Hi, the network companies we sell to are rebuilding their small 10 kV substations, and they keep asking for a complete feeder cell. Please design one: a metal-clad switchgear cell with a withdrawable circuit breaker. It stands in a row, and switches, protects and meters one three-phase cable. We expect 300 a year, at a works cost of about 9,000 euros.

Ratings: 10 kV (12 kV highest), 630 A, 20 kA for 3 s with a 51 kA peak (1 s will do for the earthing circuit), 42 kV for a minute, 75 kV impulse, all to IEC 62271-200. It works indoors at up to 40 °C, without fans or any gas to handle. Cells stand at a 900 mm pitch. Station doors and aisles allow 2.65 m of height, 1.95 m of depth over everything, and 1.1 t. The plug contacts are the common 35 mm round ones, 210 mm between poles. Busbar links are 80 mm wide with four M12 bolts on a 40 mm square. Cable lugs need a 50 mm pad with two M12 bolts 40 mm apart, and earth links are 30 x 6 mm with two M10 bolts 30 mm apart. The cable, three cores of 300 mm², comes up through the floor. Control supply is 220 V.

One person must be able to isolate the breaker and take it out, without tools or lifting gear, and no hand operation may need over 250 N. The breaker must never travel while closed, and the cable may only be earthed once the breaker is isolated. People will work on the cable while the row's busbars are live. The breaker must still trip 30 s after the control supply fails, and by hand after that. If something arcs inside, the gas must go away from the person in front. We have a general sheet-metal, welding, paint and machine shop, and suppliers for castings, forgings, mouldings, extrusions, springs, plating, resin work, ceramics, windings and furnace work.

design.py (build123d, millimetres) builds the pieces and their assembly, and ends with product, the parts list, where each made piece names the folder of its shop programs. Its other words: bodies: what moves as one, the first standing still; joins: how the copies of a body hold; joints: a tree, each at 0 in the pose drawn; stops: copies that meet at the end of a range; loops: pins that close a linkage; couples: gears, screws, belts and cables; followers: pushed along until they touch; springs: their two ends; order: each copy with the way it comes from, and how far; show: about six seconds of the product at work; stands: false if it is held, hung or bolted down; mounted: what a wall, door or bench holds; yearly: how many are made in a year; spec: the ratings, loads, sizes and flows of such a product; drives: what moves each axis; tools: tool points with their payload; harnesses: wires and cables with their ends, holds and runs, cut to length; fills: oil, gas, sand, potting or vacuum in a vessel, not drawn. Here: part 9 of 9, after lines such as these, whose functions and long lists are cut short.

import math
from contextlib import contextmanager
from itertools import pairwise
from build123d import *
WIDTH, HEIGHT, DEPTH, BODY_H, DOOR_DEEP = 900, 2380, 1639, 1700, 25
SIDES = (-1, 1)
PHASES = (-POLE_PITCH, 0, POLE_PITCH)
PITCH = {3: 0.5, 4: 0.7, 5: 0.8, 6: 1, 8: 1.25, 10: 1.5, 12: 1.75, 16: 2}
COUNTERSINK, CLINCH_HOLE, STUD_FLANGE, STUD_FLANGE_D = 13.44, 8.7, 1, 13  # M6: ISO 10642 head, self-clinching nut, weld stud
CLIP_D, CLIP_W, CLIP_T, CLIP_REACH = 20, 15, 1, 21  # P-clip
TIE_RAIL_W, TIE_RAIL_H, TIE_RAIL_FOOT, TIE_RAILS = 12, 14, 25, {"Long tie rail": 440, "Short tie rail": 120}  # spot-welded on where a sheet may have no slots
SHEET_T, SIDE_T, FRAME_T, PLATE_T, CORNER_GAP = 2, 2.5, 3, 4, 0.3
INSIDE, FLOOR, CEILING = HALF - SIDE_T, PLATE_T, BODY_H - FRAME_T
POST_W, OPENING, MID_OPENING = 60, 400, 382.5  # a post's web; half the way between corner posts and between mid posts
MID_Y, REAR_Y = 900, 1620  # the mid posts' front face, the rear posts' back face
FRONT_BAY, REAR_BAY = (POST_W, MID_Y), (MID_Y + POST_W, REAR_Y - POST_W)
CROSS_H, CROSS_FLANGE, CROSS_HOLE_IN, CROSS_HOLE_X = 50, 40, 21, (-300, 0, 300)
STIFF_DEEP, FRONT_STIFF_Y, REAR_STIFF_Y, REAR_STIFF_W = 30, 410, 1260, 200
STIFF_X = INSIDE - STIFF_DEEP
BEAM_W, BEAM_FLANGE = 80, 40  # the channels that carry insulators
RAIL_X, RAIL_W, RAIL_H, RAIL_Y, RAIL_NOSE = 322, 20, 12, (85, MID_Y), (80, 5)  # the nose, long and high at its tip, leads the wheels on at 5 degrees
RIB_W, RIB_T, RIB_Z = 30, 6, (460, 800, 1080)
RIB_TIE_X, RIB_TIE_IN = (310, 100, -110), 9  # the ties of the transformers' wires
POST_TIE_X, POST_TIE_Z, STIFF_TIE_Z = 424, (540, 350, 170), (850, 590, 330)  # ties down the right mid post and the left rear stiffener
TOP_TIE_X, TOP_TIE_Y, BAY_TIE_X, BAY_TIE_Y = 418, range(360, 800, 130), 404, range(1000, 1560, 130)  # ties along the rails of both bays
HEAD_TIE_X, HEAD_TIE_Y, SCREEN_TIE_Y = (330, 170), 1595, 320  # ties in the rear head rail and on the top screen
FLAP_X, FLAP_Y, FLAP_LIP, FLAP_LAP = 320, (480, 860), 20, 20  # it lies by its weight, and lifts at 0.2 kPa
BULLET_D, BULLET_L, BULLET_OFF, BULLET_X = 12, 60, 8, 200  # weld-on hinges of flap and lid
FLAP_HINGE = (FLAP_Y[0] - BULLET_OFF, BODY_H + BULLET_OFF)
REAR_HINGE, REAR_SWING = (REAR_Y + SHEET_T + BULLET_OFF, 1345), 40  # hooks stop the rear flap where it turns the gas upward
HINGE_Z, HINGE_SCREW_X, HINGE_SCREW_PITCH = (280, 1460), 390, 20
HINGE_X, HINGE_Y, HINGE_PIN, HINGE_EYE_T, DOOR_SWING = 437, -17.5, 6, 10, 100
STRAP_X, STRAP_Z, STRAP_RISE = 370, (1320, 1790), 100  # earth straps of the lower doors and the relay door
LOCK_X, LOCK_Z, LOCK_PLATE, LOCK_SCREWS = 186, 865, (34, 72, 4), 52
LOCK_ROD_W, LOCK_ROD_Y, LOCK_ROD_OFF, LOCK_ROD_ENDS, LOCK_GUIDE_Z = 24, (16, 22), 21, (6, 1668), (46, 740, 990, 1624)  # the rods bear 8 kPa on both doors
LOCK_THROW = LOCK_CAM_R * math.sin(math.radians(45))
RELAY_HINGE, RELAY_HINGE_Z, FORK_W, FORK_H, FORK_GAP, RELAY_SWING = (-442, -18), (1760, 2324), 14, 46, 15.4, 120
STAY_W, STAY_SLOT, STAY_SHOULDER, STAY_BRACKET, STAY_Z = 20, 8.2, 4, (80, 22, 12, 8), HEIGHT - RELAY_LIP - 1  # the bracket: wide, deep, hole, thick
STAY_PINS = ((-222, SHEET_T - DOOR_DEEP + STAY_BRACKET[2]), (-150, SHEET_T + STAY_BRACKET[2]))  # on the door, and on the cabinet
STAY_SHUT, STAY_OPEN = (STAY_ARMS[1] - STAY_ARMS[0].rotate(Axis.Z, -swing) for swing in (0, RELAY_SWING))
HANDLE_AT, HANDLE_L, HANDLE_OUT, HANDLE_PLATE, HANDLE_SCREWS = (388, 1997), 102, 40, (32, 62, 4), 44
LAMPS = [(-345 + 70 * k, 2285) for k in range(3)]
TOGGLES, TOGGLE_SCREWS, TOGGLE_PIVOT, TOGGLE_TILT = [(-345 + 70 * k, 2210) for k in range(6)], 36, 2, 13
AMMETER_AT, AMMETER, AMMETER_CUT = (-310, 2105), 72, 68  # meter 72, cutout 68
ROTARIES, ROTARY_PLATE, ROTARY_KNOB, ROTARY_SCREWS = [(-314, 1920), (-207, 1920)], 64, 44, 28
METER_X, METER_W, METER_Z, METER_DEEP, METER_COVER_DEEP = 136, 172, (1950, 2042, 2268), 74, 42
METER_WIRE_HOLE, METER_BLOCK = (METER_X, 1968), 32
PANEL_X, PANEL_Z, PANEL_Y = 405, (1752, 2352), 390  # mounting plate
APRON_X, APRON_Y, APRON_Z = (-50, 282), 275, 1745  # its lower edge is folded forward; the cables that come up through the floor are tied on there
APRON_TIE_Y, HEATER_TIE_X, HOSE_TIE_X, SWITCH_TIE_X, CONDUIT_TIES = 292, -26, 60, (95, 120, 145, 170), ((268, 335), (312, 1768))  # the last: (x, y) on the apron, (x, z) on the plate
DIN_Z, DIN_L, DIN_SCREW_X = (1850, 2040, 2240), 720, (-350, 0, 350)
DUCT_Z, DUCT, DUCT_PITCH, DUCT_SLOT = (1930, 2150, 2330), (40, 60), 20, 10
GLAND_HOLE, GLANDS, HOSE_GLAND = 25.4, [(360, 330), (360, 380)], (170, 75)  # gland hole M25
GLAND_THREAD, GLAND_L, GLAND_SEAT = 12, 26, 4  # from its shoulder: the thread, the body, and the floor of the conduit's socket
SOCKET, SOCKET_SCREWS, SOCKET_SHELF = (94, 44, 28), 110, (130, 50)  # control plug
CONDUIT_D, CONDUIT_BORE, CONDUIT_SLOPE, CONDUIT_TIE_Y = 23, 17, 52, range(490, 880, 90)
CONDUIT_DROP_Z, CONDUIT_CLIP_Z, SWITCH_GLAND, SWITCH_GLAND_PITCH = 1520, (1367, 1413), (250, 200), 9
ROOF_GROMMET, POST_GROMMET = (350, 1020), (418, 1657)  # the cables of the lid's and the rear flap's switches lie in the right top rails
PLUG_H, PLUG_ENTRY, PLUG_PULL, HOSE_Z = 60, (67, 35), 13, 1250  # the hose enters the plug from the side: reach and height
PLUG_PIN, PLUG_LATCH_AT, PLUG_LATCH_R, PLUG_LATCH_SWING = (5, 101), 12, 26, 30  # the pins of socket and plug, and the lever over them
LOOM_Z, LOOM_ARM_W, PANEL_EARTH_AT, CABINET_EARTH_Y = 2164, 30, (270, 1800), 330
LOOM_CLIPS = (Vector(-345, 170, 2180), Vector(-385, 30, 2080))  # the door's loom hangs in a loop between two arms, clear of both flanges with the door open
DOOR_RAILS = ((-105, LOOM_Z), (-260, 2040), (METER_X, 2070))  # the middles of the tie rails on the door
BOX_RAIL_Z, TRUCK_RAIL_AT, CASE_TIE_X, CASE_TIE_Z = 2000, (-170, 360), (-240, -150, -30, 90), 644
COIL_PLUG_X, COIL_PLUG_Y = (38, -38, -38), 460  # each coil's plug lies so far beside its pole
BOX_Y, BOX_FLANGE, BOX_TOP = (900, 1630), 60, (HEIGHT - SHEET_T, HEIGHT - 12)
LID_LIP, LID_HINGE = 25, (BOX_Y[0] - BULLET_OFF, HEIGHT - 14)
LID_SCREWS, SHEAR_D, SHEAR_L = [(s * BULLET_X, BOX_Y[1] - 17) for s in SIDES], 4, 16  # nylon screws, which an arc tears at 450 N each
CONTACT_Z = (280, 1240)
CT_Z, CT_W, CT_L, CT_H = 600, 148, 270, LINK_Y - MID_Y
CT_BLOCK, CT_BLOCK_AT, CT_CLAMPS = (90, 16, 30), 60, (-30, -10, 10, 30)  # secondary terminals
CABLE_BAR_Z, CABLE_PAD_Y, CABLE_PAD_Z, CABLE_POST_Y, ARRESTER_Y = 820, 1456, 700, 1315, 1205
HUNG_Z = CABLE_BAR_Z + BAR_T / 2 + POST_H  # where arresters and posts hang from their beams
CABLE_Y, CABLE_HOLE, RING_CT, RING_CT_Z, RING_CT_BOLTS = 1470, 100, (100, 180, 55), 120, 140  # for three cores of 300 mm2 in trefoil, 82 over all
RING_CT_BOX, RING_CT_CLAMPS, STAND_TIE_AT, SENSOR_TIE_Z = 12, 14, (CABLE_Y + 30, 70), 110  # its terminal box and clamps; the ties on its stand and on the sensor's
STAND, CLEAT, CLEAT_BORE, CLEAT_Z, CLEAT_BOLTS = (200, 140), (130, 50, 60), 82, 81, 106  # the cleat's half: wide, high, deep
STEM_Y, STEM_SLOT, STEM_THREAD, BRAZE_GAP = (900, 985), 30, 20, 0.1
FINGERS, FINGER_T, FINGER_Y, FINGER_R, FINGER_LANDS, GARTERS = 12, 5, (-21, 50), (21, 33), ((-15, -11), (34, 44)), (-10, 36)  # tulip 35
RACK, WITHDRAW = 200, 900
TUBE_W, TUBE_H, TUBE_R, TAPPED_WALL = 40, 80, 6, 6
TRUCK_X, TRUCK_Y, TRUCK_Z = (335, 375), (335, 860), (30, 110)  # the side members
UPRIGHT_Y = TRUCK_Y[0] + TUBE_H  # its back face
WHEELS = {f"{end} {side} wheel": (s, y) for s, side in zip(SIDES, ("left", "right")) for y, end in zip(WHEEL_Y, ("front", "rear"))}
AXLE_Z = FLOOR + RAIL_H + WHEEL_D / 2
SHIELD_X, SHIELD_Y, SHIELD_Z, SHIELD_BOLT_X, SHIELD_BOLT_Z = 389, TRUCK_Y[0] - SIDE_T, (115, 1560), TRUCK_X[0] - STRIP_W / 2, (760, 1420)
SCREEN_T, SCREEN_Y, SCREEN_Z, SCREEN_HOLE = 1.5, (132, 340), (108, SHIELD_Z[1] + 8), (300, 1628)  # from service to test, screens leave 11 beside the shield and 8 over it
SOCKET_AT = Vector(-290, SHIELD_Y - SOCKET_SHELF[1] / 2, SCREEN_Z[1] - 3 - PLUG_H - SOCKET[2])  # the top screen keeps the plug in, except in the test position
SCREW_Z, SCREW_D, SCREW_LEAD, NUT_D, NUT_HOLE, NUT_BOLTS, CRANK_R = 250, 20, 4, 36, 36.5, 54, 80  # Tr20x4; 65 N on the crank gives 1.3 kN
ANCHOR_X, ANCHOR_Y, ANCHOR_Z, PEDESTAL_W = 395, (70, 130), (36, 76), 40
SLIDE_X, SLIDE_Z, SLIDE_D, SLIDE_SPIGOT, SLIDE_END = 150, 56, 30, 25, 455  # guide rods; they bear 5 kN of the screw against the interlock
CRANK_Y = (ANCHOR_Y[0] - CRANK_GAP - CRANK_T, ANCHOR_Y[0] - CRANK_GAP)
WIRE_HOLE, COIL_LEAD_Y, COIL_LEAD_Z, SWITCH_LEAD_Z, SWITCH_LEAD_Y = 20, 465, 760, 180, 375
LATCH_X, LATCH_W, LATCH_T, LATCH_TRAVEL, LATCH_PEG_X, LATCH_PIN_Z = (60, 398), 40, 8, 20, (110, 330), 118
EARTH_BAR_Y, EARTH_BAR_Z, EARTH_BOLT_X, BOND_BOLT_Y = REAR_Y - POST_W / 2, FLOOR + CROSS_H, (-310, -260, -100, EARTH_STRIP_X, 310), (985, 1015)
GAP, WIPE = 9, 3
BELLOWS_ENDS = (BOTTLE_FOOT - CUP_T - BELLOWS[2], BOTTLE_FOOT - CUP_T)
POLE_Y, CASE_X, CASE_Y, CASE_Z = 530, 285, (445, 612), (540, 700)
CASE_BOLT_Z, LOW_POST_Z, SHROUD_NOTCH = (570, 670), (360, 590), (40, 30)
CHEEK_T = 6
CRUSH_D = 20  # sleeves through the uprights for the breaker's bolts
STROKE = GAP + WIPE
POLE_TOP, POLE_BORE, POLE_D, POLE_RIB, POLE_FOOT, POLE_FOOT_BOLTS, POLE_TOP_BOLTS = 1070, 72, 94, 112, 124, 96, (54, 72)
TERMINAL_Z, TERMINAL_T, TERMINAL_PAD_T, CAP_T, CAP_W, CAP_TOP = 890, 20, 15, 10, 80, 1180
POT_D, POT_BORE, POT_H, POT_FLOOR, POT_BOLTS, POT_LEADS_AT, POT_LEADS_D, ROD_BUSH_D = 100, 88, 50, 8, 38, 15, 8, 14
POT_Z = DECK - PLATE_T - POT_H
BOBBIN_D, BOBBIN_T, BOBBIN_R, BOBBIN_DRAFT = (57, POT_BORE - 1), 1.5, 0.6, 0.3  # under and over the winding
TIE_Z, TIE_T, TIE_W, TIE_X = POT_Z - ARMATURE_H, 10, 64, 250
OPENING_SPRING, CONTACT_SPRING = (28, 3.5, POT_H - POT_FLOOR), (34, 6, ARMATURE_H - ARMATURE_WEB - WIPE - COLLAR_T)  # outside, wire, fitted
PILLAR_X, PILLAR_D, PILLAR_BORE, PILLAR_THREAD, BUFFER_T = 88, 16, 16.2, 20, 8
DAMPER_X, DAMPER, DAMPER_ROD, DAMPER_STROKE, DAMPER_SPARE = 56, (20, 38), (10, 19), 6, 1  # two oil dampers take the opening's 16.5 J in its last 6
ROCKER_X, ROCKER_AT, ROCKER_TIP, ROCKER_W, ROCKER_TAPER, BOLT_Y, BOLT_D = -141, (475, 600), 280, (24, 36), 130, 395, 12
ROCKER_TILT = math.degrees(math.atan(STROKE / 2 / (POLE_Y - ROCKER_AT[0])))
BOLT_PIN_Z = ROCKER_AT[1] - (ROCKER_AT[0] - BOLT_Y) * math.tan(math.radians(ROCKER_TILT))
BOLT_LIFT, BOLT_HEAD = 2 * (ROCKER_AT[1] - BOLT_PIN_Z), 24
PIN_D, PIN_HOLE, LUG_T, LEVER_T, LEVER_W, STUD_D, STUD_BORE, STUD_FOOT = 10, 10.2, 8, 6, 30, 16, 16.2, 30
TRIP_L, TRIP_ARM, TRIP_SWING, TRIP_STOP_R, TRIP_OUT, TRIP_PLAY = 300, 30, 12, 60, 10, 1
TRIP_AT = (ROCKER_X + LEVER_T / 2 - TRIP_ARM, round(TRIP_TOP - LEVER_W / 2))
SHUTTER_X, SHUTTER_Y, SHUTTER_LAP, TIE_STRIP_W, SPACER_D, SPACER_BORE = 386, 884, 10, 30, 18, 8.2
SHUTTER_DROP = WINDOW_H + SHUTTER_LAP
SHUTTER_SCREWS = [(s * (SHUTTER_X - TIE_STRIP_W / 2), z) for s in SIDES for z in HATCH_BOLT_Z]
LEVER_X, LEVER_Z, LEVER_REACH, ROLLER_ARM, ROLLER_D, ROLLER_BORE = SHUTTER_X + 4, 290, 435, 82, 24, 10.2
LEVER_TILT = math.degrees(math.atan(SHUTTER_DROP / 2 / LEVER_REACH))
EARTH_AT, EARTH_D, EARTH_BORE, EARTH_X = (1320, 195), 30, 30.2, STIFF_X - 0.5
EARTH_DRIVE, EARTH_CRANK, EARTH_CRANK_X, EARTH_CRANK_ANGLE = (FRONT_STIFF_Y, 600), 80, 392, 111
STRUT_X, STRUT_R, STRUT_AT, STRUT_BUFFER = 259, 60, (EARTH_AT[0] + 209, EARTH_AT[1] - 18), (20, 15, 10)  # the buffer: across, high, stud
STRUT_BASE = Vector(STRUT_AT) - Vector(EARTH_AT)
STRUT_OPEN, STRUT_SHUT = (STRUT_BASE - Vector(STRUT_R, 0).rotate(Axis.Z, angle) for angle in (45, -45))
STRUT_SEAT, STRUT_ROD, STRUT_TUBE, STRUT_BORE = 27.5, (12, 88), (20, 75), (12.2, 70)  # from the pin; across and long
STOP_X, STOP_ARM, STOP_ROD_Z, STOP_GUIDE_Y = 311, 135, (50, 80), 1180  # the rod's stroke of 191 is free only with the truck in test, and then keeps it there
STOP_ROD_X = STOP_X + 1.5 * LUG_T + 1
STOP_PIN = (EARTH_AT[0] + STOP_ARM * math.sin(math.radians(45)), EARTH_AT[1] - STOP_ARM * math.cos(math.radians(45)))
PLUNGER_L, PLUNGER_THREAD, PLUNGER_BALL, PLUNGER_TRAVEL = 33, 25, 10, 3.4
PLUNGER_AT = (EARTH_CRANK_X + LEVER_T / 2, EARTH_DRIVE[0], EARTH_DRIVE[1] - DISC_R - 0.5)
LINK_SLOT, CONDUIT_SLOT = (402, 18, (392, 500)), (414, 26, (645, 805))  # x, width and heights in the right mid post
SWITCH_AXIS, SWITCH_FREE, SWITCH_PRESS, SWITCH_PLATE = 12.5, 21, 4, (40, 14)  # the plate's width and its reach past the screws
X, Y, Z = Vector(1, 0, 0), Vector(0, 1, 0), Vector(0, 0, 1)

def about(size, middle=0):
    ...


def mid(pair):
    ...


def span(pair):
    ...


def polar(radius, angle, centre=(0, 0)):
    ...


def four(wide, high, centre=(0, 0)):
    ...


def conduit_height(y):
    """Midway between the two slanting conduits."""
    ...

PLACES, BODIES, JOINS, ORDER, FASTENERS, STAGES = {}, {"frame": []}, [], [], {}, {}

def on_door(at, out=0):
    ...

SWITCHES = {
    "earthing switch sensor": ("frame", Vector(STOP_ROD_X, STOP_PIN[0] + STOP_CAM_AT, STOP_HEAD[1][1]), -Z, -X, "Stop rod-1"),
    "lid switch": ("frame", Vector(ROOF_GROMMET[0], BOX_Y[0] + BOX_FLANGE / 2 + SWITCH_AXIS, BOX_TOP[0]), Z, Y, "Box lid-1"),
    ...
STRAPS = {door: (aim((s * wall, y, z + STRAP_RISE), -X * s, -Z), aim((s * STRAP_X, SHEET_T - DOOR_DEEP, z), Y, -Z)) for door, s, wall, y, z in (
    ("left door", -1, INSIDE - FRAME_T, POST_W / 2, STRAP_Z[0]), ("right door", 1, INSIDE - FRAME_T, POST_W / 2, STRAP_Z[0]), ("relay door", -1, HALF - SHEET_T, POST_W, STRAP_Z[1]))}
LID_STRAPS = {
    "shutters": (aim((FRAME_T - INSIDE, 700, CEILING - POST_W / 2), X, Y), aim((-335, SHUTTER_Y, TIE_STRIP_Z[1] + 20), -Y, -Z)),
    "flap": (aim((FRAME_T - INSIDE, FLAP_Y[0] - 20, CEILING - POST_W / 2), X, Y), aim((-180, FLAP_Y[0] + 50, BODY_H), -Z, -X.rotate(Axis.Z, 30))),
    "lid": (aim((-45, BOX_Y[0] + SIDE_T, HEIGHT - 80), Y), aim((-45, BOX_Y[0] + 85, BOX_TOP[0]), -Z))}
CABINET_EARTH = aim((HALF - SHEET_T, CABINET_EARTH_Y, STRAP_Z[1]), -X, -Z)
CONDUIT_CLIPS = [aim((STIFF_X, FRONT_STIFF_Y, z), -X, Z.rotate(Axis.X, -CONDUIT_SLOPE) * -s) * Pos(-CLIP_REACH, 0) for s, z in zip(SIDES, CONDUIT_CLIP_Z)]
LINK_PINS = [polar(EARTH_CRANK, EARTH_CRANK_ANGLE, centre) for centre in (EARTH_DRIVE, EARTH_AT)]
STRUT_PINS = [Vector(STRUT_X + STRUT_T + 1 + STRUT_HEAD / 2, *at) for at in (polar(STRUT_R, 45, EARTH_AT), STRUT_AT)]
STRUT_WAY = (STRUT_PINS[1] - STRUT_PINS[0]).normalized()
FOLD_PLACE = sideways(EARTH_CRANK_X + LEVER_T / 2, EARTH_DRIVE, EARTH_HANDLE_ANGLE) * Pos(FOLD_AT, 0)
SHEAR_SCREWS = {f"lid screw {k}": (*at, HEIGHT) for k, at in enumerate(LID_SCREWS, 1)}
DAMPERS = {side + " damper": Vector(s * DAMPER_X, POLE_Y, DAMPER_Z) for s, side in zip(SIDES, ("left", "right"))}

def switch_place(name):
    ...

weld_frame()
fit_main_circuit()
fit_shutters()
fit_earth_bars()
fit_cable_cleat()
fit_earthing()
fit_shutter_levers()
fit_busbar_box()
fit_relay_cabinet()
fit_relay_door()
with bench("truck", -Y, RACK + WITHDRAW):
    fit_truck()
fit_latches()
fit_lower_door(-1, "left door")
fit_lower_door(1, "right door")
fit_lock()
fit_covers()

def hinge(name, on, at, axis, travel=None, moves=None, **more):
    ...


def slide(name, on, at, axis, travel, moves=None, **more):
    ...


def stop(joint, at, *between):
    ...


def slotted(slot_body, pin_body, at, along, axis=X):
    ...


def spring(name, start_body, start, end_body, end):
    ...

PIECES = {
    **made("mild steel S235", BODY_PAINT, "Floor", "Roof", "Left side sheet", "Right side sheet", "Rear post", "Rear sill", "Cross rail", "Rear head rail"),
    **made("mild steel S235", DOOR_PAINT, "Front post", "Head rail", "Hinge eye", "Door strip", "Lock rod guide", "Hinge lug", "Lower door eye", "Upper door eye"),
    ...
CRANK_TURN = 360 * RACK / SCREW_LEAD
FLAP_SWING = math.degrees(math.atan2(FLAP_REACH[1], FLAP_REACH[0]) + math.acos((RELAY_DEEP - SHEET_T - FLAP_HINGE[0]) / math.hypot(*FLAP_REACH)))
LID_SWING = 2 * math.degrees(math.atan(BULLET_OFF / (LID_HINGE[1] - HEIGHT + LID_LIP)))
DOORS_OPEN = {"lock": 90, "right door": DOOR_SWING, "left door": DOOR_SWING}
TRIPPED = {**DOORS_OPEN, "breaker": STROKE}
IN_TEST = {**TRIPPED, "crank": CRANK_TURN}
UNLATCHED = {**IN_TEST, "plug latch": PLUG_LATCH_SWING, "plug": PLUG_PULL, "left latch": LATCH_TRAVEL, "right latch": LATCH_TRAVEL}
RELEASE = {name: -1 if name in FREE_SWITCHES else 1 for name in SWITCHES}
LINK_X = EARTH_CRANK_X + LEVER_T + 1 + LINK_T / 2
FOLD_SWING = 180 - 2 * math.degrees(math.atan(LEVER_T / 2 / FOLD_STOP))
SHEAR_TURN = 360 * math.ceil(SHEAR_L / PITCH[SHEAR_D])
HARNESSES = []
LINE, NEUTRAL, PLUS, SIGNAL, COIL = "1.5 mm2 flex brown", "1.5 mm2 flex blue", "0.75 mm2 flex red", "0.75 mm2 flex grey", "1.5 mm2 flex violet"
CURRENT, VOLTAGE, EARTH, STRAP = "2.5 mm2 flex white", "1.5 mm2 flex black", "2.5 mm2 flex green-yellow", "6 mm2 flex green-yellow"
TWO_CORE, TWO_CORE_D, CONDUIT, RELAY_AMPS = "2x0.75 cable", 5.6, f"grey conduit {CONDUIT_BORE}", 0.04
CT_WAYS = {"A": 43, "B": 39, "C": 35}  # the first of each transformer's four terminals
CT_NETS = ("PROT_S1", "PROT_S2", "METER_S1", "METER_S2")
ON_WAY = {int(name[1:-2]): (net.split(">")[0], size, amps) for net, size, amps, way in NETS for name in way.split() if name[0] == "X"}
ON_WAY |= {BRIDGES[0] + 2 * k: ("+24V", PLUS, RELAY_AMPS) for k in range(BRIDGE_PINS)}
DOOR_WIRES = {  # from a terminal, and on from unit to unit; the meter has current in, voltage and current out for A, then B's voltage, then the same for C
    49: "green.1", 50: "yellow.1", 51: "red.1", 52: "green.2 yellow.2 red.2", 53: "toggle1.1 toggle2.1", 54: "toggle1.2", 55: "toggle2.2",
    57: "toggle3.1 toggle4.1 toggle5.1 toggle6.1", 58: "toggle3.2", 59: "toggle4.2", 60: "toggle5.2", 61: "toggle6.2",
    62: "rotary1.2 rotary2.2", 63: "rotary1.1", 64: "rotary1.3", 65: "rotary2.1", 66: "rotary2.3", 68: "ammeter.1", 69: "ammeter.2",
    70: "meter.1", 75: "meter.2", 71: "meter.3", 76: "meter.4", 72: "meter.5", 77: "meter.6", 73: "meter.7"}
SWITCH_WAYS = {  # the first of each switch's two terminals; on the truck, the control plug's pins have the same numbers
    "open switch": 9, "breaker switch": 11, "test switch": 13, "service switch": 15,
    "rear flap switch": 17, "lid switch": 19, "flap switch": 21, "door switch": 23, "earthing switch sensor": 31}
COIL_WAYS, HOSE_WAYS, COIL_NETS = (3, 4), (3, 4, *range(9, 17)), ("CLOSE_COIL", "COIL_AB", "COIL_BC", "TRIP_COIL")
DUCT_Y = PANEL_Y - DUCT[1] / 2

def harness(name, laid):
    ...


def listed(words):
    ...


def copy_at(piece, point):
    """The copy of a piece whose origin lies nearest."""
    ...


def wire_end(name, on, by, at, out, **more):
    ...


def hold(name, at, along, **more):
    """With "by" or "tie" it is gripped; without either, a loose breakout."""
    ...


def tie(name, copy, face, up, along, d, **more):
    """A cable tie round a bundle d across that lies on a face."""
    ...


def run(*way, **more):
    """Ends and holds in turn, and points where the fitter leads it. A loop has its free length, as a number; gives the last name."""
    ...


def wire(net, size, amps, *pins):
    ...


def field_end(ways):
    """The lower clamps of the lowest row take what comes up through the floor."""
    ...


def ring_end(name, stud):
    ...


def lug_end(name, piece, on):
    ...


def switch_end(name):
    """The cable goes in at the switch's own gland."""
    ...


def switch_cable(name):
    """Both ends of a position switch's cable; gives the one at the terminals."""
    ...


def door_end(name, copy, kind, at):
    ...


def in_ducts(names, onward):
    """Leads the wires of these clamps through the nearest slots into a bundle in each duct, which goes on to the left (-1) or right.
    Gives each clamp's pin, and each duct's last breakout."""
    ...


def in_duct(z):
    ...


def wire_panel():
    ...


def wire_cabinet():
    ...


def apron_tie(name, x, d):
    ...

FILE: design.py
def wire_door():
    """The loom is connected with the panel, and is tied to the door when that hangs open on its hinges."""
    def on_rail(name, size, x, z, d):
        return tie(name, size + " tie rail", (x, SHEET_T - DOOR_DEEP + TIE_RAIL_H, z), Y, X if size == "Long" else -Z, d, after=hung)

    def fork(name, x, y=-1):
        return hold(name, (x, y, LOOM_Z), X)

    harness("Door loom", "panel")
    hung, (near, far), top = STAGES["door hung"], LOOM_CLIPS, DUCT_Z[-1]
    pins, trunks = in_ducts([f"X{way}:1" for way in DOOR_WIRES], -1)
    mouth = run(trunks[top], hold("duct end", (-DIN_L / 2, DUCT_Y, top), -X), **in_duct(top))
    panel = hold("panel clip", near, -Z, by=copy_at("Cable clip", near))
    door = hold("door clip", far, Z, by=copy_at("Cable clip", far))
    run(mouth, (-405, 325, top - 2), (-375, 215, top - 45), panel, cover="grey sleeve")  # past the side opening
    run(panel, 560, ((near.X + far.X) / 2, (near.Y + far.Y) / 2, 1900), door, on_rail("tie 1", "Long", -318, LOOM_Z, CLIP_D), cover="grey spiral")
    toggles = [door_end(f"toggle{k}", f"Toggle case-{k}", "toggle", at) for k, at in enumerate(TOGGLES, 1)]
    forks = [fork("fork 1", -298, 2.5), fork("fork 2", -268, 1), *[fork(f"fork {k}", x) for k, (x, _) in enumerate(TOGGLES[2:], 3)]]
    run("tie 1", *forks[:2], on_rail("tie 2", "Long", -235, LOOM_Z, 13), *forks[2:4], on_rail("tie 3", "Long", -100, LOOM_Z, 13), *forks[4:], on_rail("tie 4", "Long", 75, LOOM_Z, 11),
        on_rail("tie 5", "Short", METER_X, 2100, 11), on_rail("tie 6", "Short", METER_X, 2040, 11), (METER_X, 5, METER_WIRE_HOLE[1] + 22), (METER_X, -DOOR_DEEP, METER_WIRE_HOLE[1]),
        door_end("meter", "Meter case-1", "meter", (METER_X, METER_Z[1])))
    run(forks[0], (-335, 8, LOOM_Z + 22), toggles[0])
    for branch, toggle in zip(forks[1:], toggles[1:]):
        run(branch, toggle)
    run(forks[0], (-305, 22, LOOM_Z - 12), door_end("ammeter", "Ammeter case-1", "ammeter", AMMETER_AT))
    green, yellow, red = [door_end(colour.lower(), colour + " lamp-1", "lamp", at) for colour, at in zip(("Green", "Yellow", "Red"), LAMPS)]
    under = [hold(f"lamps {k}", (x, 10, LAMPS[0][1] - 44), X) for k, x in enumerate((-310, LAMPS[1][0] - 12), 1)]
    run(forks[0], *under, red)
    run(under[0], green)
    run(under[1], yellow)
    x = DOOR_RAILS[1][0]
    run(forks[1], on_rail("tie 7", "Short", x, 2085, 6.5), on_rail("tie 8", "Short", x, 2010, 6.5))
    for k, at in enumerate(ROTARIES, 1):
        run("tie 8", door_end(f"rotary{k}", f"Rotary body-{k}", "rotary", at))
    for way, units in DOOR_WIRES.items():
        wire(*ON_WAY[way], pins[f"X{way}:1"], *units.split())


def conduit(k):
    """From a roof gland, behind the screens, outside the truck and down through the right mid post; gives its two ends."""
    def slanting(y):
        return (CONDUIT_SLOT[0], y, conduit_height(y) + SIDES[k] * CONDUIT_D)

    clip, down = (CONDUIT_CLIPS[k] * Pos(CLIP_REACH, 0, STUD_FLANGE + CLIP_T + CONDUIT_D / 2)).position, (0, *polar(1, -CONDUIT_SLOPE))
    top = gland_hold("gland", Vector(*GLANDS[k], CEILING), -Z)
    if k:
        drop = (283, (clip.X - 10, FRONT_STIFF_Y - 18, CONDUIT_DROP_Z))
    else:  # tied back, clear of the shield's corner
        drop = (183, tie("stiffener", "Front stiffener-2", (STIFF_X + 2, FRONT_STIFF_Y - POST_W / 2 + 2, CONDUIT_DROP_Z), -X.rotate(Axis.Z, 45), -Z, CONDUIT_D), 163)
    return top, run(top, *drop, hold("clip", clip, down, by=f"Conduit clip-{k + 1}"), *map(slanting, CONDUIT_TIE_Y),
                    hold("post", slanting(REAR_BAY[0]), down, tie="Right mid post-1"), cover=CONDUIT)


def gland_hold(name, shoulder, way):
    return hold(name, shoulder + way * mid((GLAND_SEAT, GLAND_L)), way, by=copy_at("Conduit gland", shoulder))


def wire_transformer(letter, pins, start):
    """Each core's two wires arch over to its terminals."""
    phase = "ABC".index(letter)
    for core, clamps in enumerate((CT_CLAMPS[:2], CT_CLAMPS[2:])):
        at = Vector(PHASES[phase] + mid(clamps), MID_Y + CT_BLOCK_AT, CT_Z + CT_L / 2 + CT_BLOCK[1])
        name = wire_end(f"CT {letter} core {core + 1}", f"CT terminal block-{phase + 1}", "ferrule", at, Z, row=X, pitch=span(clamps))
        run(start, at + (18, -8, 42 - 10 * core), name)
        for n in (0, 1):
            wire(*ON_WAY[CT_WAYS[letter] + 2 * core + n], pins[2 * core + n], f"{name}.{n + 1}")


def bay_tie(y, side, d):
    """On a lower rail of the cable compartment."""
    return tie(f"rail {y}", f"Rear bay rail-{SIDES.index(side) + 1}", (side * BAY_TIE_X, y, FLOOR + POST_W), Z, Y, d)


def wire_conduits():
    def on_rib(x, d, side=-1):
        return tie(f"rib {x}", "Partition rib-2", (x, MID_Y + RIB_W - RIB_TIE_IN / 2, RIB_Z[1] - RIB_T * (side < 0)), Z * side, -X, d)

    harness("Upper conduit", "cell")
    ends = {letter: field_end(range(CT_WAYS[letter], CT_WAYS[letter] + len(CT_NETS))) for letter in "AB"}
    (x, z), (top, foot) = CONDUIT_TIES[1], conduit(1)
    plate = tie("plate", "Mounting plate-1", (x, PANEL_Y, z), -Y, X, 12.5)
    for terminals, _ in ends.values():
        run(terminals, plate)
    run(plate, (*GLANDS[1], BODY_H + 12), top)
    ribs = [on_rib(x, d) for x, d in zip(RIB_TIE_X, (14, 12.5, 9))]
    run(foot, (412, 1030, 668), (395, 1068, 725), (372, 995, 778), ribs[0], cover="grey spiral")
    run(*ribs, cover="ties")
    for letter, start in zip("BA", ribs[1:]):
        wire_transformer(letter, ends[letter][1], start)

    harness("Lower conduit", "cell")
    sensor, (phase, phase_pins), (ring, ring_pins) = switch_cable("earthing switch sensor"), field_end(range(CT_WAYS["C"], CT_WAYS["B"])), field_end((33, 34))
    top, foot = conduit(0)
    apron = tie("apron", "Mounting plate-1", (*CONDUIT_TIES[0], APRON_Z), Z, X, 13)
    for terminals in (sensor, phase, ring):
        run(terminals, apron)
    throat = hold("throat", (*GLANDS[0], BODY_H + 16), -Z)
    run(apron, (GLANDS[0][0] - 25, GLANDS[0][1], APRON_Z + 6), throat, top)
    run(ring_end("cabinet", CABINET_EARTH), (420, CABINET_EARTH_Y, 1750), (375, CABINET_EARTH_Y, 1742), throat)
    fork = hold("fork", (CONDUIT_SLOT[0] + 3, REAR_BAY[0] + 22, CONDUIT_SLOT[2][0] - 20), -Z)
    posts = [tie(f"post {z}", "Right mid post-1", (POST_TIE_X, REAR_BAY[0], z), Y, -Z, 12.5) for z in POST_TIE_Z]
    rails = [bay_tie(y, 1, 12.5) for y in BAY_TIE_Y[1:-1]]
    run(foot, fork, *posts, (412, 1020, 85), *rails, cover="grey spiral")
    wire_transformer("C", phase_pins, run(fork, (378, 990, 592), (338, 975, 650), (335, 955, 745), hold("phase C", (PHASES[2] + 75, MID_Y + 50, 778), -X), cover="grey spiral"))
    stand = switch_place("earthing switch sensor").position
    run(rails[-1], (378, 1437, 74), tie("sensor", "Switch stand-1", (stand.X + PLATE_T, stand.Y, SENSOR_TIE_Z), X, Z, TWO_CORE_D), (372, stand.Y, 220), (346, stand.Y, 250), "earthing switch sensor")
    box = Vector(RING_CT[1] / 2 + RING_CT_BOX, CABLE_Y, RING_CT_Z + RING_CT[2] / 2)
    run(rails[-1], (392, 1470, 70), (350, 1508, 55), (STRUT_X, 1492, 42), (150, STAND_TIE_AT[0], 25), tie("stand", "Ring CT stand-1", (STAND[0] / 2, *STAND_TIE_AT), X, Z, 9), box + (38, 10, -22),
        wire_end("earth fault CT", "Earth fault CT-1", "ferrule", box, X, row=Y, pitch=RING_CT_CLAMPS), cover="grey spiral")
    run(rails[-1], bay_tie(BAY_TIE_Y[-1], 1, 5), lug_end("bar", "Earth lug M8", "Earth bar-1"))
    for k, (way, pin) in enumerate(zip((33, 34), ring_pins), 1):
        wire(*ON_WAY[way], pin, f"earth fault CT.{k}")
    wire("PE", STRAP, 0, "cabinet.1", "bar.1")


def wire_roof_switches():
    def through_roof(name, k, bore):
        x, y = four(SWITCH_GLAND_PITCH, SWITCH_GLAND_PITCH, SWITCH_GLAND)[bore]
        rise, side = (45 if x > SWITCH_GLAND[0] else 32), math.copysign(1, y - SWITCH_GLAND[1])
        return run(switch_cable(name), apron_tie(f"apron {k + 1}", SWITCH_TIE_X[k], TWO_CORE_D), (x - rise, y + 4 + 4 * side, BODY_H + 12 + rise), (x, y, BODY_H + 12),
                   hold(f"gland {k + 1}", (x, y, CEILING - GLAND_L / 2), -Z, by="Cable gland-1"))

    harness("Lid and rear flap switches", "cell")
    rail_z, lid_x = CEILING - POST_W + FRAME_T, ROOF_GROMMET[0]
    front = [tie(f"rail {y}", "Top rail-2", (TOP_TIE_X, y, rail_z), Z, Y, 2 * TWO_CORE_D) for y in TOP_TIE_Y]
    pair = hold("pair", (320, 215, rail_z - 12), X)
    for k, (name, bore) in enumerate((("rear flap switch", 0), ("lid switch", 2))):
        run(through_roof(name, k, bore), (280, 200, rail_z - 14 + 8 * k), pair)
    run(pair, (385, 275, rail_z + 8), *front, (POST_GROMMET[0], MID_Y, POST_GROMMET[1]), hold("fork", (POST_GROMMET[0], REAR_BAY[0] + 20, POST_GROMMET[1]), Y))
    rear = [tie(f"rail {y}", "Rear bay rail-4", (BAY_TIE_X, y, rail_z), Z, Y, TWO_CORE_D) for y in BAY_TIE_Y[1:]]
    head = [tie(f"head rail {x}", "Rear head rail-1", (x, HEAD_TIE_Y, CEILING - CROSS_H), -Z, -X, TWO_CORE_D) for x in HEAD_TIE_X]
    run("fork", *rear, *head, (122, 1550, rail_z), (84, 1496, rail_z - 4), "rear flap switch")
    wall = [tie(f"wall {k}", "Long tie rail", (lid_x, BOX_Y[0] + SIDE_T + TIE_RAIL_H, BOX_RAIL_Z + 200 * (k - 2)), Y, Z, TWO_CORE_D) for k in (1, 2, 3)]
    run("fork", (lid_x + 28, ROOF_GROMMET[1] - 3, POST_GROMMET[1] + 4), (*ROOF_GROMMET, CEILING - 5), (*ROOF_GROMMET, BODY_H + 8), (lid_x, 970, BODY_H + 48), *wall, "lid switch")

    harness("Flap switch", "cell")
    screen = tie("screen", "Top screen-1", (SWITCH_GLAND[0], SCREEN_TIE_Y, SCREEN_Z[1] + SCREEN_T), Z, Y, TWO_CORE_D)
    run(through_roof("flap switch", 2, 1), screen, "flap switch")

    harness("Door switch", "cell")
    run(through_roof("door switch", 3, 3), (262, 222, 1615), (290, 200, 1595), (SCREEN_HOLE[0], SCREEN_Y[0], SCREEN_HOLE[1]), "door switch")


def wire_hose():
    """It hangs in a loop before the shield, and is long enough to be laid over the open right door."""
    harness("Control hose", "@truck")
    (power, power_pins), (signals, signal_pins) = field_end((1, *COIL_WAYS)), field_end(HOSE_WAYS[2:])
    apron, top = apron_tie("apron", HOSE_TIE_X, 12), gland_hold("gland", Vector(*HOSE_GLAND, CEILING), -Z)
    plug = wire_end("plug", "Control socket-1", "heavy-duty 24", SOCKET_AT + (PLUG_ENTRY[0] - 15, 0, SOCKET[2] + PLUG_ENTRY[1]), X, drawn="Control plug-1", amps=16)
    for terminals in (power, signals):
        run(terminals, apron)
    run(apron, (HOSE_GLAND[0] - 25, HOSE_GLAND[1] + 40, APRON_Z + 15), (*HOSE_GLAND, BODY_H + 12), top, cover="grey spiral")
    run(top, 1150, (150, 80, 1300), (0, 130, 1200), (-110, 250, 1400), plug, cover=CONDUIT)
    wire("PE", EARTH, 0, power_pins[0], "plug.PE")
    for way, pin in zip(HOSE_WAYS, power_pins[1:] + signal_pins):
        wire(*ON_WAY[way], pin, f"plug.{way}")


def coil_plug(k, side, other, **more):
    """One half of an inline pair; its wires leave toward the pole (-1) or away from it."""
    name, at = "coil " + "ABC"[k], (PHASES[k] + COIL_PLUG_X[k], COIL_PLUG_Y, POT_Z + POT_LEADS_AT)
    HARNESSES[-1]["ends"][name] = listed({"by": "Mega-Fit 2", "mates": f"{other}.{name}", "body": "truck", "at": at, "out": X * side * math.copysign(1, COIL_PLUG_X[k]), "row": Z, **more})
    return name


def wire_coils():
    """A coil's leads are threaded out of its pot, and then get their housing."""
    for k, letter in enumerate("ABC"):
        harness("Coil " + letter, "truck")
        at = Vector(PHASES[k], POLE_Y - BOBBIN_D[1] / 2, POT_Z + POT_LEADS_AT)
        plug = run(wire_end("winding", copy_at("Actuator coil", at), "lead", at, -Y, row=Z, pitch=3), coil_plug(k, -1, "Truck", fitted_in_place=True), cover="sleeve")
        for pin in (1, 2):
            wire(COIL_NETS[k + pin - 1], COIL, 1, f"winding.{pin}", f"{plug}.{pin}")


def wire_truck():
    harness("Truck", "truck")
    x, y, sleeve = -mid(TRUCK_X), SWITCH_LEAD_Y, {"cover": "sleeve"}
    socket = wire_end("socket", "Control socket-1", "screw", SOCKET_AT + Z * 10, -Z, row=X,
                      pins=listed({str(way): SOCKET_AT + (4 * (k // 2 - 2), 4 * SIDES[k % 2], 10) for k, way in enumerate(HOSE_WAYS)}))
    shelf, upright = gland_hold("shelf gland", SOCKET_AT - Z * PLATE_T, -Z), gland_hold("upright gland", Vector(x, TRUCK_Y[0], HOSE_Z), -Y)
    run(socket, shelf)
    run(shelf, 310, (-335, 235, HOSE_Z + 72), upright, cover=CONDUIT)
    fork = run(upright, (x, TRUCK_Y[0] + 12, HOSE_Z), (x, y + 8, HOSE_Z - 40), (x, y, HOSE_Z - 150), hold("fork", (x, y, COIL_LEAD_Z + 70), -Z), **sleeve)
    high = run(fork, (x, y + 10, COIL_LEAD_Z + 15), (x, UPRIGHT_Y, COIL_LEAD_Z), hold("high fork", (x + 4, UPRIGHT_Y + 22, COIL_LEAD_Z - 3), Y), **sleeve)
    run(high, (-305, UPRIGHT_Y + 22, COIL_LEAD_Z), (-200, BOLT_Y + 5, COIL_LEAD_Z + 12), switch_end("open switch"), **sleeve)
    case = [tie(f"case {k}", "Drive case-1", (u, CASE_Y[0] + PLATE_T, CASE_TIE_Z), Y, X, 10) for k, u in enumerate(CASE_TIE_X, 1)]
    run(high, (-345, COIL_LEAD_Y - 5, 705), (-CASE_X - CHEEK_T, COIL_LEAD_Y, POT_Z + POT_LEADS_AT), case[0], **sleeve)
    poles = hold("poles", (mid(PHASES[:2]), CASE_Y[0] + PLATE_T + 5.5, CASE_TIE_Z), X)
    run(*case[:2], poles, *case[2:])
    run(case[-1], (119, 480, 680), (119, 515, 686), switch_end("breaker switch"), **sleeve)
    for k, start in enumerate((poles, poles, case[-1])):
        run(start, coil_plug(k, 1, "Coil " + "ABC"[k]))
    loop = [f"socket.{COIL_WAYS[0]}", *[f"coil {letter}.{pin}" for letter in "ABC" for pin in (1, 2)], f"socket.{COIL_WAYS[1]}"]
    for k, net in enumerate(COIL_NETS):
        wire(net, COIL, 1, *loop[2 * k:2 * k + 2])
    beside = [(x - CRUSH_D / 2 - 3.5, y, z) for z in (720, *reversed(CASE_BOLT_Z), *(SWITCH_LEAD_Z + up for up in (100, 50, 25)))]  # down past the crush sleeves
    rail = [tie(f"rail {k}", "Short tie rail", (u, TRUCK_RAIL_AT[1], SCREW_Z - TUBE_H / 2 - TIE_RAIL_H), -Z, X, 7) for k, u in enumerate(about(90, TRUCK_RAIL_AT[0]), 1)]
    low = run(fork, *beside, (-TRUCK_X[0], y, SWITCH_LEAD_Z), *rail, hold("low fork", (-50, 400, 170), X), **sleeve)
    run(low, (-25, 450, 145), switch_end("test switch"), **sleeve)
    run(low, (-30, 455, 115), (-18, 455, 75), switch_end("service switch"), **sleeve)
    for name, way in SWITCH_WAYS.items():
        for n in range(2 * (way in HOSE_WAYS)):
            wire(*ON_WAY[way + n], f"socket.{way + n}", f"{name}.{n + 1}")

def wire_earths():
    for on, (near, far) in (STRAPS | LID_STRAPS).items():
        harness(on.capitalize() + " strap", on + " strap")
        run(ring_end("fixed", near), *STRAP_LOOPS[on], ring_end("moving", far))
        wire("PE", STRAP, 0, "fixed.1", "moving.1")

    harness("Earthing braid", "Braid lug M10-1")  # for 17 kA, 1 s
    run(lug_end("shaft", "Braid lug M10", "Earthing blade-1"), 300, (-200, 1450, 140), lug_end("bar", "Braid lug M8", "Earth bar-1"))
    wire("PE", "95 mm2 flex green-yellow", 0, "shaft.1", "bar.1")

    harness("Arrester earth", "earth bar")  # it climbs out of the arresters' beam, and runs down the left stiffener
    down = [tie(f"stiffener {z}", "Rear stiffener-1", (-STIFF_X, REAR_STIFF_Y, z), X, -Z, 12) for z in STIFF_TIE_Z]
    run(lug_end("arresters", "Cable lug M12", "Arrester strip-1"), (-335, ARRESTER_Y + 15, HUNG_Z + BEAM_FLANGE + 8), (-385, REAR_STIFF_Y - 5, HUNG_Z + BEAM_FLANGE + 10), (-408, REAR_STIFF_Y, HUNG_Z),
        *down, (-BAY_TIE_X, REAR_STIFF_Y, 150), bay_tie(BAY_TIE_Y[3], -1, 12), (EARTH_BOLT_X[0], EARTH_BAR_Y - 42, 67), lug_end("bar", "Cable lug M8", "Earth bar-1"))
    wire("PE", "50 mm2 flex green-yellow", 0, "arresters.1", "bar.1")


STRAP_LOOPS = {  # free length, and where the loop hangs
    **{door: (280, (s * (OPENING - 10), POST_W / 3, STRAP_Z[0] - 70)) for s, door in zip(SIDES, ("left door", "right door"))},
    "relay door": (260, (-400, 25, STRAP_Z[1] - 50)),
    "shutters": (490, (-368, 750, CEILING - POST_W - 10), (-350, 815, 1470)),
    "flap": (350, (-330, FLAP_Y[0] + 70, CEILING - POST_W)),
    "lid": (250, (60, BOX_Y[0] + 55, HEIGHT - 55))}
wire_panel()
wire_cabinet()
wire_door()
wire_conduits()
wire_roof_switches()
wire_hose()
wire_coils()
wire_truck()
wire_earths()

product = {
    "name": "10 kV metal-clad switchgear cell with roll-out vacuum breaker",
    "yearly": 300,
    "pieces": PIECES,
    "bodies": BODIES,
    "joins": JOINS,
    "joints": [
        hinge("right door", "frame", (HINGE_X, HINGE_Y, HINGE_Z[0]), Z, [0, DOOR_SWING], after={"lock": 90}),
        hinge("left door", "frame", (-HINGE_X, HINGE_Y, HINGE_Z[0]), -Z, [0, DOOR_SWING], after={"lock": 90, "right door": DOOR_SWING}),
        hinge("lock", "right door", (LOCK_X, 0, LOCK_Z), Y, [0, 90], holds_by=["Lock housing-1", "Lock barrel-1"]),
        *[slide(rod, "right door", (LOCK_X + s * LOCK_ROD_OFF, mid(LOCK_ROD_Y), LOCK_Z), -Z * s, 2 * LOCK_THROW) for s, rod in zip(SIDES, ("lower lock rod", "upper lock rod"))],
        hinge("relay door", "frame", (*RELAY_HINGE, RELAY_HINGE_Z[0]), -Z, [0, RELAY_SWING], after={"handle": 90}),
        hinge("door stay", "relay door", (*STAY_PINS[0], STAY_Z - FRAME_T), Z, [0, RELAY_SWING + STAY_SHUT.get_angle(STAY_OPEN)]),
        hinge("handle", "relay door", (HANDLE_AT[0], -DOOR_DEEP, HANDLE_AT[1]), Y, [0, 90], holds_by=["Handle housing-1", "Door handle-1"]),
        *[hinge(f"knob {k}", "relay door", (x, -DOOR_DEEP, z), Y, [-60, 60], holds_by="hand") for k, (x, z) in enumerate(ROTARIES, 1)],
        *[hinge(f"toggle {k}", "relay door", (x, -DOOR_DEEP - TOGGLE_PIVOT, z), -X, [0, 2 * TOGGLE_TILT], holds_by=[f"Toggle case-{k}", f"Toggle lever-{k}"]) for k, (x, z) in enumerate(TOGGLES, 1)],
        hinge("flap", "frame", (BULLET_X, *FLAP_HINGE), X, [0, FLAP_SWING], holds_by="load"),
        hinge("rear flap", "frame", (BULLET_X, *REAR_HINGE), -X, [0, REAR_SWING], holds_by="load"),
        hinge("lid", "frame", (BULLET_X, *LID_HINGE), X, [0, LID_SWING], after=dict.fromkeys(SHEAR_SCREWS, SHEAR_TURN), holds_by="load"),
        *[hinge(name, "frame", seat, Z, [0, SHEAR_TURN], type="screw", pitch=PITCH[SHEAR_D], comes_out=True) for name, seat in SHEAR_SCREWS.items()],
        hinge("plug latch", "truck", SOCKET_AT + Z * PLUG_LATCH_AT, X, [0, PLUG_LATCH_SWING], holds_by=["Control socket-1", "Plug latch-1"]),
        slide("plug", "truck", SOCKET_AT + Z * SOCKET[2], Z, PLUG_PULL, comes_out=True, after={**IN_TEST, "plug latch": PLUG_LATCH_SWING}, holds_by=["Control socket-1", "Control plug-1"]),
        slide("withdraw", "frame", (0, mid(ANCHOR_Y), SLIDE_Z), -Y, WITHDRAW, "anchor", comes_out=True, after=UNLATCHED),
        *[slide(latch, "anchor", (s * LATCH_PEG_X[0], mid(ANCHOR_Y), ANCHOR_Z[1]), -X * s, LATCH_TRAVEL, after=IN_TEST) for s, latch in zip(SIDES, ("left latch", "right latch"))],
        hinge("crank", "anchor", (0, mid(ANCHOR_Y), SCREW_Z), Y, [0, CRANK_TURN], after=TRIPPED, holds_by=["Wave washer-1", "Crank-1"]),
        hinge("crank grip", "crank", (0, CRANK_Y[0] / 2, SCREW_Z - CRANK_R), Y),
        slide("rack", "anchor", (-SLIDE_X, TRUCK_Y[0], SLIDE_Z), -Y, RACK, "truck"),
        *[hinge(wheel, "truck", (s * RAIL_X, y, AXLE_Z), X) for wheel, (s, y) in WHEELS.items()],
        slide("breaker", "truck", (PILLAR_X, POLE_Y, TIE_Z), -Z, STROKE, "armatures"),
        *[slide("contact " + letter, "truck", (x, POLE_Y, TERMINAL_Z), -Z, GAP) for letter, x in zip("ABC", PHASES)],
        *[slide(name, "truck", nose, -Z, DAMPER_STROKE) for name, nose in DAMPERS.items()],
        hinge("rocker", "truck", (ROCKER_X, *ROCKER_AT), -X, [0, 2 * ROCKER_TILT]),
        hinge("trip lever", "truck", (TRIP_AT[0], SHIELD_Y - TRIP_OUT + LEVER_T / 2, TRIP_AT[1]), -Y, [0, TRIP_SWING], after=TRIPPED, holds_by="hand"),  # it drives the rocker before it
        slide("interlock", "truck", (-SLIDE_X, BOLT_Y, SCREW_Z), Z, BOLT_LIFT),
        *[hinge(lever, "frame", (s * LEVER_X, FRONT_STIFF_Y, LEVER_Z), -X, [0, 2 * LEVER_TILT]) for s, lever in zip(SIDES, ("left lever", "right lever"))],
        slide("shutters", "frame", (SHUTTER_SCREWS[0][0], SHUTTER_Y, SHUTTER_SCREWS[0][1]), -Z, SHUTTER_DROP),
        slide("plunger", "frame", PLUNGER_AT, -Z, PLUNGER_TRAVEL),
        hinge("earthing handle", "frame", (EARTH_CRANK_X, *EARTH_DRIVE), -X, [0, 90], after={**IN_TEST, "earthing grip": 90}, holds_by=["Plunger pin-1", "Earthing handle-1"]),
        hinge("earthing grip", "earthing handle", FOLD_PLACE.position, -FOLD_PLACE.y_axis.direction, [0, FOLD_SWING], after=DOORS_OPEN, holds_by=["Spring pin 3x40-1", "Earthing grip-1"]),
        hinge("earthing link", "earthing handle", (LINK_X, *LINK_PINS[0]), X, [0, 90]),
        hinge("earthing shaft", "frame", (0, *EARTH_AT), -X, [0, 90]),
        hinge("strut tube", "frame", STRUT_PINS[1], X, [0, STRUT_OPEN.get_angle(STRUT_SHUT)]),
        slide("strut rod", "strut tube", mid(STRUT_PINS), STRUT_WAY, STRUT_OPEN.length - STRUT_BASE.length + STRUT_R),
        slide("stop rod", "frame", (STOP_X, STOP_GUIDE_Y, mid(STOP_ROD_Z)), -Y, 2 * (STOP_PIN[0] - EARTH_AT[0])),
        *[slide(name, on, tip, way * RELEASE[name], SWITCH_PRESS) for name, (on, tip, way, *_) in SWITCHES.items()],
    ],
    "stops": [
        stop("left door", DOOR_SWING, "Left door-1", "Hinge eye-1"), stop("right door", DOOR_SWING, "Right door-1", "Hinge eye-5"),
        stop("relay door", RELAY_SWING, "Door stay-1", "Shoulder screw 8x4-2"), stop("rear flap", REAR_SWING, "Rear flap-1", "Upper rear cover-1"),
        stop("withdraw", 0, "Anchor beam-1", "Anchor stop-1"),
        stop("rack", 0, "Racking nut-1", "Stop washer-1"), stop("rack", RACK, "Racking nut-1", "Racking screw-1"),
        stop("breaker", 0, "Armature-1", "Actuator pot-1"), stop("breaker", STROKE, "Tie beam-1", "Buffer-1"),
        *[stop("contact " + letter, 0, f"Moving electrode-{k}", f"Fixed electrode-{k}") for k, letter in enumerate("ABC", 1)],
        *[stop("trip lever", at, "Trip lever-1", "Trip stop-1") for at in (0, TRIP_SWING)],
        stop("left lever", 2 * LEVER_TILT, "Shutter lever-1", "Lever stop-1"), stop("right lever", 2 * LEVER_TILT, "Shutter lever-2", "Lever stop-2"),
        stop("earthing handle", 0, "Earthing handle-1", "Handle stop-1"), stop("earthing handle", 90, "Earthing handle-1", "Handle stop-1"),
        stop("earthing grip", FOLD_SWING, "Earthing grip-1", "Earthing handle-1"),
        stop("earthing shaft", 0, "Strut crank-1", "Strut buffer-1"), stop("earthing shaft", 90, "Strut crank-1", "Strut buffer-2"),
    ],
    "loops": [
        *[slotted(rod, "lock", (LOCK_X + s * LOCK_THROW, mid(LOCK_ROD_Y), LOCK_Z + s * LOCK_THROW), X, Y) for s, rod in zip(SIDES, ("lower lock rod", "upper lock rod"))],
        slotted("door stay", "frame", (*STAY_PINS[1], STAY_Z - FRAME_T), STAY_SHUT.normalized(), Z),
        slotted("rocker", "armatures", (ROCKER_X + LEVER_T / 2, POLE_Y, ROCKER_AT[1] + STROKE / 2), (0, *polar(1, ROCKER_TILT))),
        slotted("rocker", "interlock", (ROCKER_X + LEVER_T / 2, BOLT_Y, BOLT_PIN_Z), (0, *polar(1, ROCKER_TILT))),
        {"between": ["earthing link", "earthing shaft"], "at": [LINK_X, *LINK_PINS[1]], "axis": [1, 0, 0]},
        {"between": ["strut rod", "earthing shaft"], "at": list(STRUT_PINS[0]), "axis": [1, 0, 0]},
        slotted("stop rod", "earthing shaft", (STOP_ROD_X, *STOP_PIN), (0, *polar(1, -45))),
    ],
    "couples": [
        {"follows": "rack", "drive": "crank", "ratio": SCREW_LEAD / 360, "between": ["Racking nut-1", "Racking screw-1"]},
        *[{"follows": wheel, "drive": "rack", "between": [f"Wheel-{k + 1}", f"Running rail-{k // 2 + 1}"], "friction": True} for k, wheel in enumerate(WHEELS)],
    ],
    "followers": [
        *[{"joint": "contact " + letter, "between": [f"Drive rod-{k}", f"Armature-{k}"], "toward": -1} for k, letter in enumerate("ABC", 1)],
        *[{"joint": lever, "between": [f"Shutter roller-{k}", f"Shutter ramp-{k}"], "toward": 1} for k, lever in enumerate(("left lever", "right lever"), 1)],
        {"joint": "shutters", "between": ["Shutter peg-1", "Shutter lever-1"], "toward": 1},
        {"joint": "plunger", "between": ["Plunger pin-1", "Earthing handle-1"], "toward": -1},
        *[{"joint": name, "between": [f"Damper rod-{k}", "Tie beam-1"], "toward": -1} for k, name in enumerate(DAMPERS, 1)],
        *[{"joint": name, "between": [f"Switch plunger-{k}", SWITCHES[name][-1]], "toward": RELEASE[name]} for k, name in enumerate(SWITCHES, 1)],
    ],
    "springs": [
        spring("Strut spring-1", "strut rod", STRUT_PINS[0] + STRUT_WAY * STRUT_SEAT, "strut tube", STRUT_PINS[1] - STRUT_WAY * STRUT_SEAT),
        *[spring(f"Opening spring-{k}", "armatures", (x, POLE_Y, POT_Z), "truck", (x, POLE_Y, POT_Z + OPENING_SPRING[2])) for k, x in enumerate(PHASES, 1)],
        *[spring(f"Contact spring-{k + 1}", "armatures", (x, POLE_Y, TIE_Z), "contact " + "ABC"[k], (x, POLE_Y, TIE_Z + CONTACT_SPRING[2])) for k, x in enumerate(PHASES)],
        *[spring(f"Bellows-{k + 1}", "truck", (x, POLE_Y, POLE_TOP - BELLOWS_ENDS[1]), "contact " + "ABC"[k], (x, POLE_Y, POLE_TOP - BELLOWS_ENDS[0])) for k, x in enumerate(PHASES)],
        *[spring(f"Latch spring-{k}", "anchor", (s * PEDESTAL_W / 2, mid(ANCHOR_Y), LATCH_PIN_Z), latch, (s * LATCH_X[0], mid(ANCHOR_Y), LATCH_PIN_Z)) for k, s, latch in zip((1, 2), SIDES, ("left latch", "right latch"))],
    ],
    # Three actuators in parallel: each pulls 0.24 kN across the open gap, and its magnet holds 3.3 kN against 1.9 kN of springs.
    "drives": [{"joint": "breaker", "by": ["Actuator coil-2", "Armature-2"], "rated": 700, "peak": 10_000, "speed": 800, "brake": True}],
    "fills": [{"in": f"Ceramic tube-{2 * k + 1}", "of": "vacuum", "litres": 0.25} for k in range(len(PHASES))],
    "harnesses": HARNESSES,
    "order": ORDER,
    "stands": False,
    "mounted": ["Floor-1"],
    "show": [
        {"move": {"knob 1": -60, "breaker": STROKE, "lock": 90, "handle": 90}, "seconds": 0.6},
        {"move": {"knob 1": 0, "right door": DOOR_SWING, "relay door": 100}, "seconds": 0.8},
        {"move": {"left door": DOOR_SWING, "trip lever": TRIP_SWING}, "seconds": 0.8},
        {"move": {"trip lever": 0, "crank": CRANK_TURN, "earthing grip": 90}, "seconds": 2, "steady": True},
        {"move": {"earthing handle": 90, "plug latch": PLUG_LATCH_SWING}, "seconds": 0.8},
        {"move": {"earthing grip": 0, "plug": PLUG_PULL, "left latch": LATCH_TRAVEL, "right latch": LATCH_TRAVEL}, "seconds": 0.4},
        {"move": {"withdraw": WITHDRAW}, "seconds": 1.6},
    ],
    "spec": {
        "size": [WIDTH, None, HEIGHT],
        "grams": 800_000,
        "volts": 10_000, "amps": 630, "hz": 50, "ka": 20, "bil_kv": 75, "watts_lost": 300, "cooling": "AN", "ip": "IP20",
        "hot": {"Cabinet heater-1": 85},
        "mates": [["Fixed contact-1", "fixed contact 35"], ["Contact finger-1", "tulip 35", [PHASES[0], STEM_Y[1] + FINGER_Y[1], CONTACT_Z[0]], [0, 1, 0]],
                  ["Cable bar-1", "bar end 50"], ["Busbar A-1", "bar end 80"], ["DIN rail-1", "DIN rail"], ["Miniature breaker-1", "DIN foot"],
                  ["Relay door-1", "22 mm hole", list(on_door(LAMPS[0]).position), [0, -1, 0]], ["Relay door-1", "cutout 72", list(on_door(AMMETER_AT).position), [0, -1, 0]],
                  ["Roof-1", "gland hole M25", [*GLANDS[0], CEILING], [0, 0, -1]], ["Cable lug M12-1", "lug M12"], ["Earth bar-1", "bar end 30"]],
        "swap": {"pull": [0, -1, 0], "grip": "Truck handle-1", "release": "left latch", "live": False, "tools": False},
        "work": [{"drive": "crank", "by": "hand", "out": "rack", "travel": RACK, "newtons": 1300}],
        "loads": [  # the hand trip, and what a short circuit of 51 kA peak does to the busbars
            {"on": "Trip grip-1", "newtons": 190, "way": [0, 0, 1]},
            *[{"on": f"Busbar {letter}-1", "newtons": 1500, "way": list(way)} for letter, way in zip("ABC", (-Y, -Z, Z))]],
    },
}
